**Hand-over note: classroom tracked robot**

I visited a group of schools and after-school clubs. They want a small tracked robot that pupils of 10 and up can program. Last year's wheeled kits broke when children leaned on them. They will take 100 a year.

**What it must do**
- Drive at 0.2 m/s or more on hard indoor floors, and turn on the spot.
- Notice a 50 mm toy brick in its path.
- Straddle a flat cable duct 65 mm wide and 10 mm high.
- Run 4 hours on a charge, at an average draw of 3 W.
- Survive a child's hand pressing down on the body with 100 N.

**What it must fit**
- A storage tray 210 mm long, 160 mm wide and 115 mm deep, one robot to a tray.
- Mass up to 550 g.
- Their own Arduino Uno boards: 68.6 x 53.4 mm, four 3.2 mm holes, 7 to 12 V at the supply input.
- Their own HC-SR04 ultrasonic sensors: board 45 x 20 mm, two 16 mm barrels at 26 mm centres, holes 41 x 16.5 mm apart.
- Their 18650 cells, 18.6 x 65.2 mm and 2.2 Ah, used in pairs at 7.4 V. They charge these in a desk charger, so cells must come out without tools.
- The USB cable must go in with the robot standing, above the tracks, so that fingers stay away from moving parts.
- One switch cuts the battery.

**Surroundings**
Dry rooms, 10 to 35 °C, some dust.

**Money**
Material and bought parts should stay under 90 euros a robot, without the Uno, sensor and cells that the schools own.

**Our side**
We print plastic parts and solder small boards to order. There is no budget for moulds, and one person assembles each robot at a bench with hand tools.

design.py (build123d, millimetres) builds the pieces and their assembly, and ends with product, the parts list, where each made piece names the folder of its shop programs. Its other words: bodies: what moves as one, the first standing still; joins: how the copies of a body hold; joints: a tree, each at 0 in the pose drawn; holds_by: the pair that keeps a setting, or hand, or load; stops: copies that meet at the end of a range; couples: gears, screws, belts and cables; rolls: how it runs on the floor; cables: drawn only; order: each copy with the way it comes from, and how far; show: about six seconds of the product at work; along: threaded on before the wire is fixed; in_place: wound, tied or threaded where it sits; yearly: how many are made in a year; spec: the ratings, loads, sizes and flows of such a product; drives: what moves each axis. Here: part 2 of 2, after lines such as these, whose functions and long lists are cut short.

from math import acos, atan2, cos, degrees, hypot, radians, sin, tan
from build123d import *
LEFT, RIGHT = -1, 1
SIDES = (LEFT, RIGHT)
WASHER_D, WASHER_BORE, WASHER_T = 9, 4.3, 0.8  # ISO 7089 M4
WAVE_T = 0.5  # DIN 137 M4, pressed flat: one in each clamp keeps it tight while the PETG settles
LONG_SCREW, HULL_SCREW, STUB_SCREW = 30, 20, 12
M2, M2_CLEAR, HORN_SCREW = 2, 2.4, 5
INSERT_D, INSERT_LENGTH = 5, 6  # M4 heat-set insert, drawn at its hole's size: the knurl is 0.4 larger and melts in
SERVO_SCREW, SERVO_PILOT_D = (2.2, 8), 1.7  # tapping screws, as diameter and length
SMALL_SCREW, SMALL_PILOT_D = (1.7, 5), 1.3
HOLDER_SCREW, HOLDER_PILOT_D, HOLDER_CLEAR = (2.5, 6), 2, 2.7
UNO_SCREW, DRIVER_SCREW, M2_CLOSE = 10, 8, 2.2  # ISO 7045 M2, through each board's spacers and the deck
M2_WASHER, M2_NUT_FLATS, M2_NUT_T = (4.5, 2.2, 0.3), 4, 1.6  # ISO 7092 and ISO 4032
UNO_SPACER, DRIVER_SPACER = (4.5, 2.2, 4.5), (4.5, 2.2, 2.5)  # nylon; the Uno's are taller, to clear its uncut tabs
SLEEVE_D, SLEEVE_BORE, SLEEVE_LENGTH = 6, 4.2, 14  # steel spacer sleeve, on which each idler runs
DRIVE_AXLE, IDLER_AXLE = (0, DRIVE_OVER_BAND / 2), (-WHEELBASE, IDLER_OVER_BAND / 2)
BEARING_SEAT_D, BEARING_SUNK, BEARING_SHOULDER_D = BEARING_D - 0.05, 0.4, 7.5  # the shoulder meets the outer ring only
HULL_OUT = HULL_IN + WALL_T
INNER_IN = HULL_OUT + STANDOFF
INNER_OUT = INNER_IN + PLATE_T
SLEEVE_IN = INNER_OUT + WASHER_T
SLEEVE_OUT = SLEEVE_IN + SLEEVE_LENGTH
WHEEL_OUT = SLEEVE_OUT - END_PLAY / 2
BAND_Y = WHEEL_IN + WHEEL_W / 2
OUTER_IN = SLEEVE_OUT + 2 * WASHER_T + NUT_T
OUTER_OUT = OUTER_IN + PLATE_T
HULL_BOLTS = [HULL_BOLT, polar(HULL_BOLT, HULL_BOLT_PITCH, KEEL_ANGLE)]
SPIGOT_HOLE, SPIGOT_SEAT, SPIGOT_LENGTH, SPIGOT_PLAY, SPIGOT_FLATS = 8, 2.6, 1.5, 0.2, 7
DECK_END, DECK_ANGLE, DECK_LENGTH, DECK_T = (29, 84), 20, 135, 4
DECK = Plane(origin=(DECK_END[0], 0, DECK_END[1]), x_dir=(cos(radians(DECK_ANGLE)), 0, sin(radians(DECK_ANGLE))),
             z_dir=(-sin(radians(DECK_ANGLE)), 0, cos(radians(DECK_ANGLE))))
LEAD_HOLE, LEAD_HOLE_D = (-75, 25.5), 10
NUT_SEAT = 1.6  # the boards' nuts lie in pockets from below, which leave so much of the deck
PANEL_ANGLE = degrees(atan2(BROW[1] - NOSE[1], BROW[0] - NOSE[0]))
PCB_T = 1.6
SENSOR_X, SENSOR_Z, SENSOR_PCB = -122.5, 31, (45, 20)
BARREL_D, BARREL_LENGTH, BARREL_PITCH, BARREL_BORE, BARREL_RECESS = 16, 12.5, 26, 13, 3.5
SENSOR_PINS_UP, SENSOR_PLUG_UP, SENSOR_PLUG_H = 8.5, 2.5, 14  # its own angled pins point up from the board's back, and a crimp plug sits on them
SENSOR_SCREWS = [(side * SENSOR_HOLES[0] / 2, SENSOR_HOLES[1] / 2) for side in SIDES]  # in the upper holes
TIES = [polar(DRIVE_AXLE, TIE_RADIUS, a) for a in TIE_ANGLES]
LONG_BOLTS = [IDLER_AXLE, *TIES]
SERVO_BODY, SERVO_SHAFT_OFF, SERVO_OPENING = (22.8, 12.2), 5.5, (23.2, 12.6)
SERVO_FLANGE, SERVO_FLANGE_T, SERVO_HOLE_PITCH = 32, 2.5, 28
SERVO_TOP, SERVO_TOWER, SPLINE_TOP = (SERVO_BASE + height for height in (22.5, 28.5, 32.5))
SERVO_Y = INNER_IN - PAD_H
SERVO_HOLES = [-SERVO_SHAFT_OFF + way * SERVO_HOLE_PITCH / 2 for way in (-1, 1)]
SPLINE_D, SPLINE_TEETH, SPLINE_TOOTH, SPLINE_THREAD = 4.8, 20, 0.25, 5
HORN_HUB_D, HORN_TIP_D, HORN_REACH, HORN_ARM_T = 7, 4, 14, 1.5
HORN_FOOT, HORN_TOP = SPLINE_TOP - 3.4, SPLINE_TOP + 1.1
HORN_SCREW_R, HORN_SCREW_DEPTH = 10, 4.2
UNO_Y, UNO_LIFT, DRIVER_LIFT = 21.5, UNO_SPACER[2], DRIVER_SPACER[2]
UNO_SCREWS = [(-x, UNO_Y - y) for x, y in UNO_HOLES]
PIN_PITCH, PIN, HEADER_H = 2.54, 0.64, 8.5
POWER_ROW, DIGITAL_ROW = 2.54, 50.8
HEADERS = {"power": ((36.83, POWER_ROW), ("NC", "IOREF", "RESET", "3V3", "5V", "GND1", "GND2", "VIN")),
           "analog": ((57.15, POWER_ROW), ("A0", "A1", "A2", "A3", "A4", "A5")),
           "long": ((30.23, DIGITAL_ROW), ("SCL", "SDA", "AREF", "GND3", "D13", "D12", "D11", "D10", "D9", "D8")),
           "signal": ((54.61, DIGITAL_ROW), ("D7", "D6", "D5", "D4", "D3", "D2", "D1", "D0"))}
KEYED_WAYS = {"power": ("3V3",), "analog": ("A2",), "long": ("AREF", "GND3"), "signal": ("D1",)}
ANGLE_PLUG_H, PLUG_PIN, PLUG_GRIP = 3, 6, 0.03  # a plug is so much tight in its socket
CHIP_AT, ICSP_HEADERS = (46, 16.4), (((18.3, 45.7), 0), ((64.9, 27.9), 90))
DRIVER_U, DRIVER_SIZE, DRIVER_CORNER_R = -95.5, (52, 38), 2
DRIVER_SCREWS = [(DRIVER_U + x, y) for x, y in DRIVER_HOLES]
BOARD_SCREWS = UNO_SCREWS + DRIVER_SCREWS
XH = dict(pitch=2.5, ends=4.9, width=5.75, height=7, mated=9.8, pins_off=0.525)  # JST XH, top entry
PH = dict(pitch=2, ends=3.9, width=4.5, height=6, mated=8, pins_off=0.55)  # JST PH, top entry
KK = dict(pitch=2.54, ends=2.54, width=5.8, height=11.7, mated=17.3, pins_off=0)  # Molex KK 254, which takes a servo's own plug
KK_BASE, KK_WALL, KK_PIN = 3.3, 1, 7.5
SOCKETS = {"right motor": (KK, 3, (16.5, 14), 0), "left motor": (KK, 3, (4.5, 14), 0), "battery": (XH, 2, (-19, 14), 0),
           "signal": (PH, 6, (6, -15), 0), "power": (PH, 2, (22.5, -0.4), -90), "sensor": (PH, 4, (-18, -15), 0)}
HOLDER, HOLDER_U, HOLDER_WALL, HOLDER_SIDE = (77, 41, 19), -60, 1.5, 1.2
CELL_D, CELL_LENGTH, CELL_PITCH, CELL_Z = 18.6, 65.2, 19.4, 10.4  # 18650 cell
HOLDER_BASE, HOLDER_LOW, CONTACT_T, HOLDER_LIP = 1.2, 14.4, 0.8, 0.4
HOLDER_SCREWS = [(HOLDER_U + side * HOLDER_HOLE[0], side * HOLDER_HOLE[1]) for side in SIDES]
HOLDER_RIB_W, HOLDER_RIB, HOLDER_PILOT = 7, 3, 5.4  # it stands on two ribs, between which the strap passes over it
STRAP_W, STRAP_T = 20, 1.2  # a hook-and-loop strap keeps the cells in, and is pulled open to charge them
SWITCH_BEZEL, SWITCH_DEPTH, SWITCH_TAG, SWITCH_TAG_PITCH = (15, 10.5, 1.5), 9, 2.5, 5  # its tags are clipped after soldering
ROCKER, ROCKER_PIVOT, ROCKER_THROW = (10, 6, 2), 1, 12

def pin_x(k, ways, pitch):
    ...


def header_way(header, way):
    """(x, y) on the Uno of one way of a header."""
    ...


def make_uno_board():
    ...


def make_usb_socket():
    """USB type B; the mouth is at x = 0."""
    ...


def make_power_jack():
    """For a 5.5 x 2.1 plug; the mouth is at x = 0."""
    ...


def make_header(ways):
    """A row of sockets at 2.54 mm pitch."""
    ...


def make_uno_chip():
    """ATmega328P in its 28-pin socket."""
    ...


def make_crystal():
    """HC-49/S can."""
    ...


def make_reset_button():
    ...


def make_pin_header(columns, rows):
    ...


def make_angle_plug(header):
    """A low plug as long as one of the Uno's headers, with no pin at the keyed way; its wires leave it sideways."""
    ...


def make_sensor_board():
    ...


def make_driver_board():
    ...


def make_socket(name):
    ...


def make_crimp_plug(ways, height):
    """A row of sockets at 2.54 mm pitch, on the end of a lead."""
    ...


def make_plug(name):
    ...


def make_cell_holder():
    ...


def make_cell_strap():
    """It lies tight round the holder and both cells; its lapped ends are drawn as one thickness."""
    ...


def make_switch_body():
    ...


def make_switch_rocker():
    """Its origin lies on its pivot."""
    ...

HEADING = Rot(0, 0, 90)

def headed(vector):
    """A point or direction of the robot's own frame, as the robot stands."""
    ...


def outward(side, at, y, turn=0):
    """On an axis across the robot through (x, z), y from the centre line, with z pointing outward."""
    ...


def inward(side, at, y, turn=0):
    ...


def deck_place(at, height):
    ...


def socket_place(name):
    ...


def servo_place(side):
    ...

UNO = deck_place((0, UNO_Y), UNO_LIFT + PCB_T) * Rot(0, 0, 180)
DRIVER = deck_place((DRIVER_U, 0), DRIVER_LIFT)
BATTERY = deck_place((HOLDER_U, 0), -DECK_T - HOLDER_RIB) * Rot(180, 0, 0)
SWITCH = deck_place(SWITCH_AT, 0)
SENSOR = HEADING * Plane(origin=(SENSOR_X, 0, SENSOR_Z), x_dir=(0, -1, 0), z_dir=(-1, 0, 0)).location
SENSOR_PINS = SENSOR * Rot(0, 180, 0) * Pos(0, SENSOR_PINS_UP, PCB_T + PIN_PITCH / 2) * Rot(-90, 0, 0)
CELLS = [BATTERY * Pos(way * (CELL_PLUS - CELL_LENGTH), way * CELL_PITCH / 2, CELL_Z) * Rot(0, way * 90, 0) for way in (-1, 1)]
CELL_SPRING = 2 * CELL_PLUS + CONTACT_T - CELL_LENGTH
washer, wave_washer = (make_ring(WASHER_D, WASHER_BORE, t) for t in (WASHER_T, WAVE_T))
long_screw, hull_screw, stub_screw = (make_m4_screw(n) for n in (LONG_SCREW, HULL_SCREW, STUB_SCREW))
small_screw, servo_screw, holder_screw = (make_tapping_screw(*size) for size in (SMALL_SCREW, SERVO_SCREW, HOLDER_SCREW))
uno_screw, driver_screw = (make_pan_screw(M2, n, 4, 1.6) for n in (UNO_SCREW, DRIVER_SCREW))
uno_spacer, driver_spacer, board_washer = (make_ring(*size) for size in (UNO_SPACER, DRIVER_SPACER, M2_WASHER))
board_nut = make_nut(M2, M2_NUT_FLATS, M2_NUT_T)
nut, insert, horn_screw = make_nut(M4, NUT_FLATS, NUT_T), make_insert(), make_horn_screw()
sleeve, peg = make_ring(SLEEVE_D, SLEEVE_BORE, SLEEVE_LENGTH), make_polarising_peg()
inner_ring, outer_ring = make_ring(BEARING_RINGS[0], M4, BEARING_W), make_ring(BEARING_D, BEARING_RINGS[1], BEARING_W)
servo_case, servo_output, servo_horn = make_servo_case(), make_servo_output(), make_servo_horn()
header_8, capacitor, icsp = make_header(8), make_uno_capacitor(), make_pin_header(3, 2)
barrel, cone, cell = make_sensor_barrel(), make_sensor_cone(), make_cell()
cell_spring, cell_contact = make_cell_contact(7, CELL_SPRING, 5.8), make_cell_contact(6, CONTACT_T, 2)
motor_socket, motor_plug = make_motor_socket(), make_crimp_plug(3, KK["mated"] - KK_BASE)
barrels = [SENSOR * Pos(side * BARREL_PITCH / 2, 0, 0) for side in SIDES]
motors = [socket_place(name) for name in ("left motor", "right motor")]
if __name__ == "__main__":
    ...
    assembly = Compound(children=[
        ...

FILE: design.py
        *[servo_place(s) * servo_horn for s in SIDES],  # Servo horn
        *[servo_place(s) * Pos(0, 0, HORN_TOP) * horn_screw for s in SIDES],  # Horn screw, nylon patch
        *[servo_place(s) * Pos(x, 0, HORN_TOP - HORN_ARM_T) * Rot(180, 0, 0) * small_screw for s in SIDES for x in (-HORN_SCREW_R, HORN_SCREW_R)],  # Wheel screw
        *[servo_place(s) * Pos(x, 0, -SERVO_FLANGE_T) * Rot(180, 0, 0) * servo_screw for s in SIDES for x in SERVO_HOLES],  # Servo screw
        *[inward(s, DRIVE_AXLE, WHEEL_OUT - BEARING_SUNK) * outer_ring for s in SIDES],  # Bearing outer ring
        *[inward(s, DRIVE_AXLE, WHEEL_OUT - BEARING_SUNK) * inner_ring for s in SIDES],  # Bearing inner ring
        *[inward(s, p, INNER_IN - WASHER_T - WAVE_T) * long_screw for s in SIDES for p in LONG_BOLTS],  # Long screw
        *[inward(s, p, INNER_IN - WASHER_T) * wave_washer for s in SIDES for p in LONG_BOLTS],  # Head wave washer
        *[inward(s, p, INNER_IN) * washer for s in SIDES for p in LONG_BOLTS],  # Head washer
        *[outward(s, p, INNER_OUT) * washer for s in SIDES for p in LONG_BOLTS],  # Inner washer
        *[outward(s, p, INNER_OUT + WASHER_T) * nut for s in SIDES for p in TIES],  # Inner nut
        *[outward(s, IDLER_AXLE, SLEEVE_IN) * sleeve for s in SIDES],  # Idler sleeve
        *[outward(s, IDLER_AXLE, SLEEVE_OUT) * washer for s in SIDES],  # Thrust washer
        *[inward(s, p, OUTER_IN - WASHER_T) * nut for s in SIDES for p in LONG_BOLTS],  # Spacing nut
        *[inward(s, p, OUTER_IN) * washer for s in SIDES for p in LONG_BOLTS],  # Spacing washer
        *[outward(s, p, OUTER_OUT) * washer for s in SIDES for p in LONG_BOLTS],  # Outer washer
        *[outward(s, p, OUTER_OUT + WASHER_T) * wave_washer for s in SIDES for p in LONG_BOLTS],  # Outer wave washer
        *[outward(s, p, OUTER_OUT + WASHER_T + WAVE_T, 20) * nut for s in SIDES for p in LONG_BOLTS],  # Outer nut
        *[outward(s, DRIVE_AXLE, OUTER_OUT + WASHER_T) * stub_screw for s in SIDES],  # Stub screw
        *[outward(s, DRIVE_AXLE, y) * washer for s in SIDES for y in (OUTER_OUT, OUTER_IN - WASHER_T)],  # Stub washer
        *[inward(s, DRIVE_AXLE, OUTER_IN - WASHER_T) * wave_washer for s in SIDES],  # Stub wave washer
        *[inward(s, DRIVE_AXLE, OUTER_IN - WASHER_T - WAVE_T) * nut for s in SIDES],  # Stub nut
        *[outward(s, p, INNER_OUT + WASHER_T + WAVE_T) * hull_screw for s in SIDES for p in HULL_BOLTS],  # Hull screw
        *[outward(s, p, INNER_OUT + WASHER_T) * wave_washer for s in SIDES for p in HULL_BOLTS],  # Hull wave washer
        *[outward(s, p, INNER_OUT) * washer for s in SIDES for p in HULL_BOLTS],  # Hull screw washer
        *[outward(s, p, HULL_OUT - SPIGOT_SEAT) * insert for s in SIDES for p in HULL_BOLTS],  # Insert
        UNO * make_uno_board(),  # Uno board-1
        UNO * Pos(-6.3, 38.1) * make_usb_socket(),  # Uno USB socket-1
        UNO * Pos(-1.8, 7.6) * make_power_jack(),  # Uno power jack-1
        UNO * Pos(*HEADERS["long"][0]) * make_header(10),  # Uno long header-1
        *[UNO * Pos(*HEADERS[name][0]) * header_8 for name in ("signal", "power")],  # Uno header
        UNO * Pos(*HEADERS["analog"][0]) * make_header(6),  # Uno short header-1
        UNO * Pos(*CHIP_AT) * make_uno_chip(),  # Uno chip-1
        *[UNO * Pos(x, 9.5) * capacitor for x in (17.5, 24.6)],  # Uno capacitor
        UNO * Pos(19.5, 27) * make_crystal(),  # Uno crystal-1
        UNO * Pos(6.3, 49.3) * make_reset_button(),  # Uno reset button-1
        *[UNO * Pos(*p) * Rot(0, 0, turn) * icsp for p, turn in ICSP_HEADERS],  # Uno pin header
        *[UNO * Pos(*header_way(name, way), HEADER_H) * peg for name, ways in KEYED_WAYS.items() for way in ways],  # Polarising peg
        UNO * Pos(*HEADERS["signal"][0], HEADER_H) * make_angle_plug("signal"),  # Uno signal plug-1
        UNO * Pos(*HEADERS["power"][0], HEADER_H) * make_angle_plug("power"),  # Uno power plug-1
        SENSOR * make_sensor_board(),  # Sensor board-1
        *[place * barrel for place in barrels],  # Sensor barrel
        *[place * Pos(0, 0, BARREL_LENGTH - BARREL_RECESS - 1) * cone for place in barrels],  # Sensor cone
        *[SENSOR * Pos(*p) * small_screw for p in SENSOR_SCREWS],  # Sensor screw
        SENSOR_PINS * make_pin_header(4, 1),  # Sensor pin header-1
        SENSOR_PINS * Pos(0, 0, SENSOR_PLUG_UP) * make_crimp_plug(4, SENSOR_PLUG_H),  # Sensor end plug-1
        DRIVER * make_driver_board(),  # Driver board-1
        *[deck_place(p, 0) * uno_spacer for p in UNO_SCREWS],  # Uno spacer
        *[deck_place(p, 0) * driver_spacer for p in DRIVER_SCREWS],  # Driver spacer
        *[deck_place(p, lift + PCB_T) * board_washer for lift, places in ((UNO_LIFT, UNO_SCREWS), (DRIVER_LIFT, DRIVER_SCREWS)) for p in places],  # Board washer
        *[deck_place(p, UNO_LIFT + PCB_T + M2_WASHER[2]) * uno_screw for p in UNO_SCREWS],  # Uno screw
        *[deck_place(p, DRIVER_LIFT + PCB_T + M2_WASHER[2]) * driver_screw for p in DRIVER_SCREWS],  # Driver screw
        *[deck_place(p, -NUT_SEAT - M2_NUT_T) * board_nut for p in BOARD_SCREWS],  # Board nut
        *[place * motor_socket for place in motors],  # Motor socket
        *[place * Pos(0, 0, KK_BASE) * motor_plug for place in motors],  # Motor plug
        socket_place("battery") * make_socket("battery"),  # Battery socket-1
        socket_place("battery") * make_plug("battery"),  # Battery plug-1
        socket_place("signal") * make_socket("signal"),  # Signal socket-1
        socket_place("signal") * make_plug("signal"),  # Signal plug-1
        socket_place("power") * make_socket("power"),  # Power socket-1
        socket_place("power") * make_plug("power"),  # Power plug-1
        socket_place("sensor") * make_socket("sensor"),  # Sensor socket-1
        socket_place("sensor") * make_plug("sensor"),  # Sensor plug-1
        BATTERY * make_cell_holder(),  # Cell holder-1
        BATTERY * make_cell_strap(),  # Cell strap-1
        *[place * Pos(0, 0, -CELL_SPRING) * cell_spring for place in CELLS],  # Holder spring
        *[place * Pos(0, 0, CELL_LENGTH + CONTACT_T) * Rot(180, 0, 0) * cell_contact for place in CELLS],  # Holder contact
        *[place * cell for place in CELLS],  # Cell
        *[deck_place(p, -DECK_T - HOLDER_RIB - HOLDER_BASE) * Rot(180, 0, 0) * holder_screw for p in HOLDER_SCREWS],  # Holder screw
        SWITCH * make_switch_body(),  # Switch body-1
        SWITCH * Pos(0, 0, ROCKER_PIVOT) * Rot(0, ROCKER_THROW, 0) * make_switch_rocker(),  # Switch rocker-1
    ])


# ---------------------------------------------------------------- Leads
def point(place, at, way):
    """A point of a lead and its direction there, both given in a part's frame."""
    there = (place * Pos(*at)).position
    ahead = ((place * Pos(*at) * Pos(*way)).position - there).normalized()
    return ["frame", [round(v, 2) for v in there], [round(v, 3) for v in ahead]]


def over_deck(at, way):
    return point(HEADING * DECK.location, at, way)


def into_plug(name, k, way=-1):
    """Where a lead comes down into way k of a plug, or leaves it."""
    series, ways = SOCKETS[name][:2]
    return point(socket_place(name), (pin_x(k, ways, series["pitch"]), 0, series["mated"]), (0, 0, way))


def from_uno(header, way):
    """Where a lead leaves a plug on the Uno, toward the board's middle."""
    x, y = header_way(header, way)
    inward = 1 if y == POWER_ROW else -1
    return point(UNO, (x, y + 1.5 * inward, HEADER_H + ANGLE_PLUG_H / 2), (0, inward, 0))


def lead(d, colour, *through):
    return {"d": d, "finish": f"{colour} plastic", "through": list(through)}


def motor_lead(side, way):
    """From the servo's end in a loop under the deck, up through the round hole and over to one way of its plug."""
    y = side * LEAD_HOLE[1] + (way - 0.5) * 1.2
    name = "left motor" if side == LEFT else "right motor"
    u = DRIVER_U + SOCKETS[name][2][0] + pin_x(way, 3, KK["pitch"])
    exit_z = side * y - SERVO_Y
    crown = [over_deck((u, 19, 27), (0, -1, 0))] if side == RIGHT else [over_deck((u + 6, -14, 24), (-0.3, 1, 0.3)), over_deck((u, 8, 27), (0, 1, 0))]
    return lead(1.1, ("brown", "red")[way],
                point(servo_place(side), (SERVO_BODY[0] / 2 - SERVO_SHAFT_OFF, 0, exit_z), (1, 0, 0)),
                point(servo_place(side), (13, -7 * side, exit_z), (0, -side, 0)),
                over_deck((-50, y, -21), (-1, 0, 0.2)), over_deck((-66, y, -16), (-1, 0, 0.4)),
                over_deck((LEAD_HOLE[0], y, -DECK_T), (0, 0, 1)), over_deck((LEAD_HOLE[0], y, 12), (0, 0, 1)),
                *crown, into_plug(name, way))


def battery_lead(colour, k, *start):
    """Forward under the deck beside the holder, up through the right round hole and on to the battery plug."""
    y, u = LEAD_HOLE[1] - 2.4 + 4.8 * k, LEAD_HOLE[0] + 2
    plug_u = DRIVER_U + SOCKETS["battery"][2][0] + pin_x(k, 2, XH["pitch"])
    return lead(1.3, colour, *start, over_deck((-40, y, -11), (-1, 0, 0)), over_deck((u + 7, y, -11), (-1, 0, 0)),
                over_deck((u, y, -DECK_T), (0, 0, 1)), over_deck((u, y, 1), (0, 0, 1)), over_deck((u - 9, y + 2, 8), (-1, 0, 0.1)),
                over_deck((plug_u + 12, y + 2, 13), (-1, 0, 0.5)), over_deck((plug_u, 20, 21), (-0.2, -1, 0)), into_plug("battery", k))


TAG_Z = -SWITCH_DEPTH - SWITCH_TAG
COLOURS = ("orange", "yellow", "green", "blue", "grey", "white")
# Supply rails and what they feed
#   7.4 V, 2 A: two 18650 cells in series -> the holder's protection circuit -> rocker switch -> battery plug -> fuse -> reverse diode
#   5.4 V, 2 A: AP63201 step-down converter on the driver board -> two MOSFET bridges and, filtered, the sensor (15 mA);
#     it shuts them off when the cells fall to 3.25 V each
#   9 V, 0.1 A: reverse diode -> 0.2 A polyfuse -> MT3608 step-up converter on the driver board -> the Uno's VIN, by the power lead
#   5 V, 0.05 A: the Uno's own regulator, for its logic and the bridges' gates
#   left motor: direction from D4 and speed from D5 by the signal lead, out by the left motor lead
#   right motor: speed from D6 and direction from D7 by the signal lead, out by the right motor lead
#   each motor gets 4.8 V and 0.65 A at stall, through its own 0.3 A polyfuse, which opens within seconds if the track is held
#   each motor socket has its outer pins joined, so a servo's plug works either way round; the plug on the sensor's pins is marked
#     at Vcc, and all other plugs are keyed
#   sensor: echo on D2 and trigger on D3, by the sensor lead and the signal lead
#   the rocker switch cuts the cells; USB then feeds the Uno alone. There is no brake, encoder or stop button
CABLES = [
    lead(1.3, "red", over_deck((-25, HOLDER[1] / 2, -12), (1, 0.8, 0)), over_deck((-18, 23, -12), (1, 0.1, 0)),
         point(SWITCH, (SWITCH_TAG_PITCH / 2, -1.85, TAG_Z + 0.8), (0.6, 1, 0.1))),
    battery_lead("red", 1, point(SWITCH, (-SWITCH_TAG_PITCH / 2 - 0.25, 0, TAG_Z + 0.8), (-1, 0, -0.1))),
    battery_lead("black", 0, over_deck((-29, HOLDER[1] / 2, -12), (-1, 0.8, 0))),
    *[motor_lead(side, way) for side in SIDES for way in (0, 1)],
    *[lead(1, COLOURS[k], from_uno("signal", f"D{2 + k}"), over_deck((-header_way("signal", f"D{2 + k}")[0] - 6, -23 + 1.2 * k, 15), (-1, 0, 0.1)),
           over_deck((DRIVER_U + SOCKETS["signal"][2][0] + pin_x(k, 6, PH["pitch"]) + 5, -19.5 + 0.9 * k, 18), (-1, 0.6 - 0.12 * k, 0)),
           into_plug("signal", k)) for k in range(6)],
    *[lead(1, colour, from_uno("power", way), over_deck((-51 - 1.5 * k, 6.5 + 1.5 * k, 17), (-1, -1, 0.1)),
           over_deck((-67, SOCKETS["power"][2][1] - pin_x(k, 2, PH["pitch"]), 17.5 + 1.2 * k), (-1, 0, 0)),
           into_plug("power", k)) for k, (way, colour) in enumerate((("GND2", "black"), ("VIN", "red")))],
    *[lead(1, colour, point(SENSOR_PINS, (pin_x(k, 4, PIN_PITCH), 0, SENSOR_PLUG_UP + SENSOR_PLUG_H), (0, 0, 1)),
           point(HEADING, (SENSOR_X + 9, pin_x(k, 4, PIN_PITCH), 61), (1, 0, 0)),
           over_deck((DRIVER_U + SOCKETS["sensor"][2][0] + pin_x(k, 4, PH["pitch"]) - 3, -10 + k, 18.5), (0.7, -0.7, 0)),
           into_plug("sensor", k)) for k, colour in enumerate(("red", "yellow", "orange", "black"))],
]


# ---------------------------------------------------------------- Product
def copies(piece, numbers):
    return [f"{piece}-{n}" for n in numbers]


def of_side(piece, side, each=1):
    """The copies of a piece that belong to one track module."""
    first = 1 if side == LEFT else each + 1
    return copies(piece, range(first, first + each))


def put(names, way=None, travel=15):
    return {"put": names} if way is None else {"put": names, "from": headed(way), "travel": travel}


def printed(folder, finish):
    return {"folder": folder, "material": "PETG", "finish": finish}


def unit(name, parts):
    """The pieces of one bought unit: each has its finish, material and grams."""
    return {piece: {"bought": name, "finish": finish, "material": material, "grams": grams} for piece, (finish, material, grams) in parts.items()}


NAME = {LEFT: "left", RIGHT: "right"}
YELLOW, BLACK, BLUE, PALE = "#f2b512 plastic", "#262626 plastic", "#2c5c9e plastic", "#d9d9d4 plastic"
SERVO = "MG90S metal-geared micro servo, 4.8 to 6 V, altered to a two-wire gear motor with a 100 nF suppression capacitor, 0.18 N m at stall"
FORWARD, TO_LEFT = headed((-1, 0, 0)), headed((0, -1, 0))
UP, DOWN = DECK.z_dir, -DECK.z_dir
UNO_PARTS = ["Uno board-1", "Uno USB socket-1", "Uno power jack-1", "Uno long header-1", *copies("Uno header", (1, 2)), "Uno short header-1", "Uno chip-1",
             *copies("Uno capacitor", (1, 2)), "Uno crystal-1", "Uno reset button-1", *copies("Uno pin header", (1, 2))]
SENSOR_PARTS = ["Sensor board-1", *copies("Sensor barrel", (1, 2)), *copies("Sensor cone", (1, 2)), "Sensor pin header-1"]
HOLDER_PARTS = ["Cell holder-1", *copies("Holder spring", (1, 2)), *copies("Holder contact", (1, 2))]
HEADER_PIECES = {"power": "Uno header-2", "analog": "Uno short header-1", "long": "Uno long header-1", "signal": "Uno header-1"}
PEG_HEADERS = [HEADER_PIECES[name] for name, ways in KEYED_WAYS.items() for _ in ways]
PEGS = copies("Polarising peg", range(1, len(PEG_HEADERS) + 1))
CONNECTORS = {"Battery": "XH 2-way", "Signal": "PH 6-way", "Power": "PH 2-way", "Sensor": "PH 4-way"}
BOARD_SOCKETS = [f"{name} socket-1" for name in CONNECTORS] + copies("Motor socket", (1, 2))
BOARD_PLUGS = [name.replace("socket", "plug") for name in BOARD_SOCKETS]


def track_steps(side):
    """One track module, from its inner plate outward. Every M4 screw and nut is drawn to 0.3 N m, which puts 7.5 MPa under its washers."""
    name, out, back = NAME[side], (0, side, 0), (0, -side, 0)
    one = lambda piece, each=1: of_side(piece, side, each)
    stub_washers = one("Stub washer", 2)
    return [
        {"group": f"{name} wheel", "steps": [put(one("Drive wheel")), put(one("Bearing outer ring") + one("Bearing inner ring"), out),
                                             put(one("Servo horn"), back), put(one("Wheel screw", 2), back)]},
        {"group": f"{name} cover", "steps": [put([f"Outer plate {name}-1"]), put(stub_washers[:1], out), put(one("Stub screw"), out),
                                             put(stub_washers[1:], back), put(one("Stub wave washer"), back), put(one("Stub nut"), back)]},
        {"group": f"{name} module", "steps": [
            put([f"Inner plate {name}-1"]), put(one("Servo case") + one("Servo output"), back, 25), put(one("Servo screw", 2), back, 25),
            put(one("Head washer", 3), back), put(one("Head wave washer", 3), back), put(one("Long screw", 3), back, 35),
            put(one("Inner washer", 3), out, 30), put(one("Inner nut", 2), out, 30), put(one("Idler sleeve"), out, 30),
            put([f"@{name} wheel"], out, 30), put(one("Horn screw, nylon patch"), out, 20),
            put(one("Idler wheel"), out, 30), put(one("Thrust washer"), out),
            {"put": one("Band"), "in_place": "opened"},  # the closed ring is stretched over the rims
            put(one("Spacing nut", 3), out)]},
        put([f"@{name} module"], out, 30), put(one("Hull screw washer", 2), out, 30), put(one("Hull wave washer", 2), out, 30), put(one("Hull screw", 2), out, 30),
        # the outer plate stops on its two posts and on the idler's sleeve; the ties' spacing nuts are then run up to its back
        put(one("Spacing washer", 3), out), put([f"@{name} cover"], out, 25),
        put(one("Outer washer", 3), out), put(one("Outer wave washer", 3), out), put(one("Outer nut", 3), out)]


def board_steps(kind, board, washers):
    """A board on its four spacers; each screw draws its nut up into the pocket."""
    four = range(1, 5)
    return [put(copies(f"{kind} spacer", four), UP, 50), put(board, UP, 50), put(copies("Board washer", washers), UP, 50), put(copies(f"{kind} screw", four), UP, 50)]


product = {
    "name": "Tracked robot",
    "yearly": 100,
    "pieces": {
        "Hull": printed("hull", YELLOW),
        "Front panel": printed("front_panel", "#3a3a3a plastic"),
        "Inner plate left": printed("inner_plate_left", YELLOW),
        "Inner plate right": printed("inner_plate_right", YELLOW),
        "Outer plate left": printed("outer_plate_left", YELLOW),
        "Outer plate right": printed("outer_plate_right", YELLOW),
        "Drive wheel": printed("drive_wheel", BLACK),
        "Idler wheel": printed("idler_wheel", BLACK),
        "Driver board": {"folder": "driver_board", "material": "FR4", "finish": BLUE},
        **unit("round belt: O-ring 100 x 5.7, NBR 70", {"Band": ("#484848 rubber", "rubber NBR", 10.5)}),
        # each servo is bought standard and altered at the bench: open the case, take out its board and stop pin,
        # uncouple the potentiometer, solder two cores and the capacitor to the motor, close it and run it both ways
        **unit(SERVO, {"Servo case": (BLUE, "ABS", 12.4)}),
        "Servo output": {"bought": SERVO, "finish": "brass", "material": "brass C360", "grams": 1,
                         "threads": [{"male": False, "d": 2, "pitch": 0.4, "from": [0, 0, SPLINE_TOP], "to": [0, 0, SPLINE_TOP - SPLINE_THREAD]}]},
        **unit("two-arm horn for a 4.8 mm spline of 20 teeth", {"Servo horn": (PALE, "PA6", 0.4)}),
        "Horn screw, nylon patch": {"bought": f"ISO4762 M2x{HORN_SCREW}"},  # the patch locks it in the servo's shaft
        "Long screw": {"bought": f"ISO7045 M4x{LONG_SCREW}"},
        "Hull screw": {"bought": f"ISO7045 M4x{HULL_SCREW}"},
        "Stub screw": {"bought": f"ISO7045 M4x{STUB_SCREW}"},
        **{f"{name} screw": {"bought": "TAPPING {}x{}".format(*SMALL_SCREW)} for name in ("Wheel", "Sensor")},
        "Servo screw": {"bought": "TAPPING {}x{}".format(*SERVO_SCREW)},

        "Holder screw": {"bought": "TAPPING {}x{}".format(*HOLDER_SCREW)},
        "Uno screw": {"bought": f"ISO7045 M2x{UNO_SCREW}"},
        "Driver screw": {"bought": f"ISO7045 M2x{DRIVER_SCREW}"},
        "Board nut": {"bought": "ISO4032 M2"},
        **unit("small washer ISO 7092 M2", {"Board washer": ("zinc steel", "steel DC01", 0.03)}),
        **unit("nylon spacer {} x {} x {}".format(*UNO_SPACER), {"Uno spacer": (BLACK, "PA6", 0.06)}),
        **unit("nylon spacer {} x {} x {}".format(*DRIVER_SPACER), {"Driver spacer": (BLACK, "PA6", 0.04)}),
        "Insert": {"bought": f"INSERT M4x{INSERT_LENGTH}"},
        **{f"{name} washer": {"bought": "ISO7089 M4"} for name in ("Head", "Inner", "Thrust", "Spacing", "Outer", "Stub", "Hull screw")},
        **{f"{name} wave washer": {"bought": "DIN137 M4", "finish": "zinc steel"} for name in ("Head", "Outer", "Stub", "Hull")},
        **{f"{name} nut": {"bought": "ISO4035 M4"} for name in ("Inner", "Spacing", "Outer", "Stub")},
        **{f"Bearing {ring} ring": {"bought": "BEARING 684"} for ring in ("inner", "outer")},
        **unit(f"spacer sleeve {SLEEVE_D} x {SLEEVE_BORE} x {SLEEVE_LENGTH}, stainless, smooth", {"Idler sleeve": ("stainless steel", "stainless steel 304", 1.6)}),
        **unit("Arduino Uno R3 controller board, 7 to 12 V in, 0.45 W", {
            "Uno board": (BLUE, "FR4", 12), "Uno USB socket": ("chrome", "steel DC01", 3.2), "Uno power jack": (BLACK, "PBT-GF30", 1.4),
            "Uno long header": (BLACK, "PBT-GF30", 0.8), "Uno header": (BLACK, "PBT-GF30", 0.6), "Uno short header": (BLACK, "PBT-GF30", 0.5),
            "Uno chip": (BLACK, "PBT-GF30", 3.5), "Uno capacitor": ("aluminium", "aluminium 1050-H14", 0.3), "Uno crystal": ("dark grey paint", "steel DC01", 0.5),
            "Uno reset button": (PALE, "PBT-GF30", 0.2), "Uno pin header": ("nickel", "brass C260", 0.4)}),
        **unit("HC-SR04 ultrasonic sensor module, 4.5 to 5.5 V, 15 mA", {
            "Sensor board": (BLUE, "FR4", 3.9), "Sensor barrel": ("aluminium", "aluminium 1050-H14", 1.9),
            "Sensor cone": ("blackened steel", "aluminium 1050-H14", 0.3), "Sensor pin header": ("nickel", "brass C260", 0.4)}),
        **unit("open holder for two 18650 cells in series, with protection circuit and leads", {
            "Cell holder": (BLACK, "PP", 14), "Holder spring": ("nickel", "spring steel", 0.4), "Holder contact": ("nickel", "brass C260", 0.2)}),
        **unit("18650 Li-ion cell 3.7 V 2.2 Ah", {"Cell": ("#3a3a3a plastic", "steel DC01", 45)}),
        **unit(f"hook-and-loop strap {STRAP_W} x 160", {"Cell strap": ("black fabric", "fabric", 1.5)}),
        **unit("KCD11 rocker switch, 3 A", {"Switch body": (PALE, "PA6", 1.4), "Switch rocker": (PALE, "PA6", 0.3)}),
        **unit("angled pin plug, 8-way, 2.54 mm, way 7 blank", {"Uno signal plug": (BLACK, "PBT-GF30", 0.5)}),
        **unit("angled pin plug, 8-way, 2.54 mm, way 4 blank", {"Uno power plug": (BLACK, "PBT-GF30", 0.5)}),
        **unit("polarising peg for 2.54 mm sockets", {"Polarising peg": (BLACK, "PA6", 0.01)}),
        **unit("crimp plug, 4-way, 2.54 mm, 3 A, marked at way 1", {"Sensor end plug": (BLACK, "PBT-GF30", 0.5)}),
        **unit("Molex KK 254 header, 3-way, 4 A", {"Motor socket": (PALE, "PA6", 0.4)}),
        **unit("servo plug, 3-way, 2.54 mm, 3 A, on the servo's own lead", {"Motor plug": (BLACK, "PBT-GF30", 0.4)}),
        **{f"{name} {part}": {"bought": f"JST {kind} {part}, 2 A", "finish": PALE, "material": "PA6", "grams": 0.3}
           for name, kind in CONNECTORS.items() for part in ("socket", "plug")},
    },
    "bodies": {
        "frame": ["Hull-1"],
        **{f"{NAME[s]} drive wheel": [*of_side("Drive wheel", s), *of_side("Servo output", s), *of_side("Servo horn", s),
                                      *of_side("Horn screw, nylon patch", s), *of_side("Wheel screw", s, 2), *of_side("Bearing outer ring", s)] for s in SIDES},
        **{f"{NAME[s]} idler wheel": of_side("Idler wheel", s) for s in SIDES},
        "rocker": ["Switch rocker-1"],
    },
    "joins": [
        # the walls spring shut behind the panel's square end
        ["Front panel-1", "Hull-1", "snap"],
        # the inserts are melted in from outside, through the spigots' seats
        *[[insert, "Hull-1", "press"] for s in SIDES for insert in of_side("Insert", s, 2)],
        *[[*of_side("Bearing outer ring", s), *of_side("Drive wheel", s), "press"] for s in SIDES],
        ["Switch body-1", "Hull-1", "snap"],
        ["Cell strap-1", "Cell holder-1", "tie"],
        *[[cell, "Cell holder-1", "snap"] for cell in copies("Cell", (1, 2))],
        *[[part, "Uno board-1", "solder"] for part in UNO_PARTS[1:]],
        *[[part, "Sensor board-1", "solder"] for part in (*copies("Sensor barrel", (1, 2)), "Sensor pin header-1")],
        *[[f"Sensor cone-{n}", f"Sensor barrel-{n}", "glue"] for n in (1, 2)],
        *[[socket, "Driver board-1", "solder"] for socket in BOARD_SOCKETS],
        # plugs hold by the friction of their contacts, and come off by hand
        *[[plug, socket, "press"] for plug, socket in zip(BOARD_PLUGS, BOARD_SOCKETS)],
        *[[f"Uno {name} plug-1", HEADER_PIECES[name], "press"] for name in ("signal", "power")],
        *[[peg, header, "press"] for peg, header in zip(PEGS, PEG_HEADERS)],
        ["Sensor end plug-1", "Sensor pin header-1", "press"],
    ],
    "joints": [
        *[{"name": f"{NAME[s]} {kind}", "type": "hinge", "on": "frame", "moves": f"{NAME[s]} {kind} wheel", "at": headed((axle[0], s * BAND_Y, axle[1])), "axis": TO_LEFT}
          for s in SIDES for kind, axle in (("drive", DRIVE_AXLE), ("idler", IDLER_AXLE))],
        {"name": "switch", "type": "hinge", "on": "frame", "moves": "rocker", "at": list((SWITCH * Pos(0, 0, ROCKER_PIVOT)).position), "axis": TO_LEFT,
         "range": [0, 2 * ROCKER_THROW], "holds_by": ["Switch body-1", "Switch rocker-1"]},
    ],
    "stops": [{"joint": "switch", "at": at, "between": ["Switch rocker-1", "Switch body-1"]} for at in (0, 2 * ROCKER_THROW)],
    "couples": [{"follows": f"{NAME[s]} idler", "drive": f"{NAME[s]} drive", "between": of_side("Idler wheel", s) + of_side("Drive wheel", s),
                 "belt": of_side("Band", s)[0]} for s in SIDES],
    # the servo has no lasting rating: a third of its stall torque is taken
    "drives": [{"joint": f"{NAME[s]} drive", "by": of_side("Servo case", s) + of_side("Servo output", s), "rated": 0.06, "peak": 0.18, "speed": 600, "brake": False}
               for s in SIDES],
    # the wheels stand on the bands, which run round with them
    "rolls": {"along": FORWARD, "wheels": [[f"{NAME[s]} {kind}", *of_side(f"{kind.title()} wheel", s)] for s in SIDES for kind in ("drive", "idler")]},
    "cables": CABLES,
    "order": [
        put(["Hull-1"]), *[put(of_side("Insert", s, 2), (0, s, 0)) for s in SIDES],
        put(copies("Board nut", range(1, len(BOARD_SCREWS) + 1)), DOWN),
        {"group": "driver", "steps": [put(["Driver board-1"]), put(BOARD_SOCKETS, UP)]},
        *board_steps("Driver", ["@driver"], range(5, 9)), *board_steps("Uno", UNO_PARTS, range(1, 5)), put(PEGS, UP),
        put(HOLDER_PARTS, DOWN, 60), put(copies("Holder screw", (1, 2)), DOWN, 40),
        *track_steps(LEFT), *track_steps(RIGHT),
        put(["Switch body-1", "Switch rocker-1"], UP, 25),
        {"group": "sensor", "steps": [put(SENSOR_PARTS), put(["Sensor end plug-1"], (0, 0, 1), 10)]},
        put(["@sensor"], (-1, 0, 0), 40), put(copies("Sensor screw", (1, 2)), (-1, 0, 0), 30),
        # the battery plug, then the motor plugs, come up through the deck's round holes on their leads first
        put([*BOARD_PLUGS, "Uno signal plug-1", "Uno power plug-1"], UP, 40),
        put(["Front panel-1"], (cos(radians(PANEL_ANGLE)), 0, sin(radians(PANEL_ANGLE))), 80),
        put(copies("Cell", (1, 2)), DOWN, 60), {"put": ["Cell strap-1"], "in_place": "tied"},
    ],
    "show": [
        {"move": {"switch": 2 * ROCKER_THROW}, "seconds": 0.5},
        {"move": {"roll": 300}, "seconds": 2},
        {"move": {"roll": 150}, "seconds": 1.5},
        {"move": {"roll": 400}, "seconds": 2},
    ],
    "spec": {"size": [143, 185, 102], "grams": 440, "volts": 7.4, "watts": 3, "run_hours": 4},
}
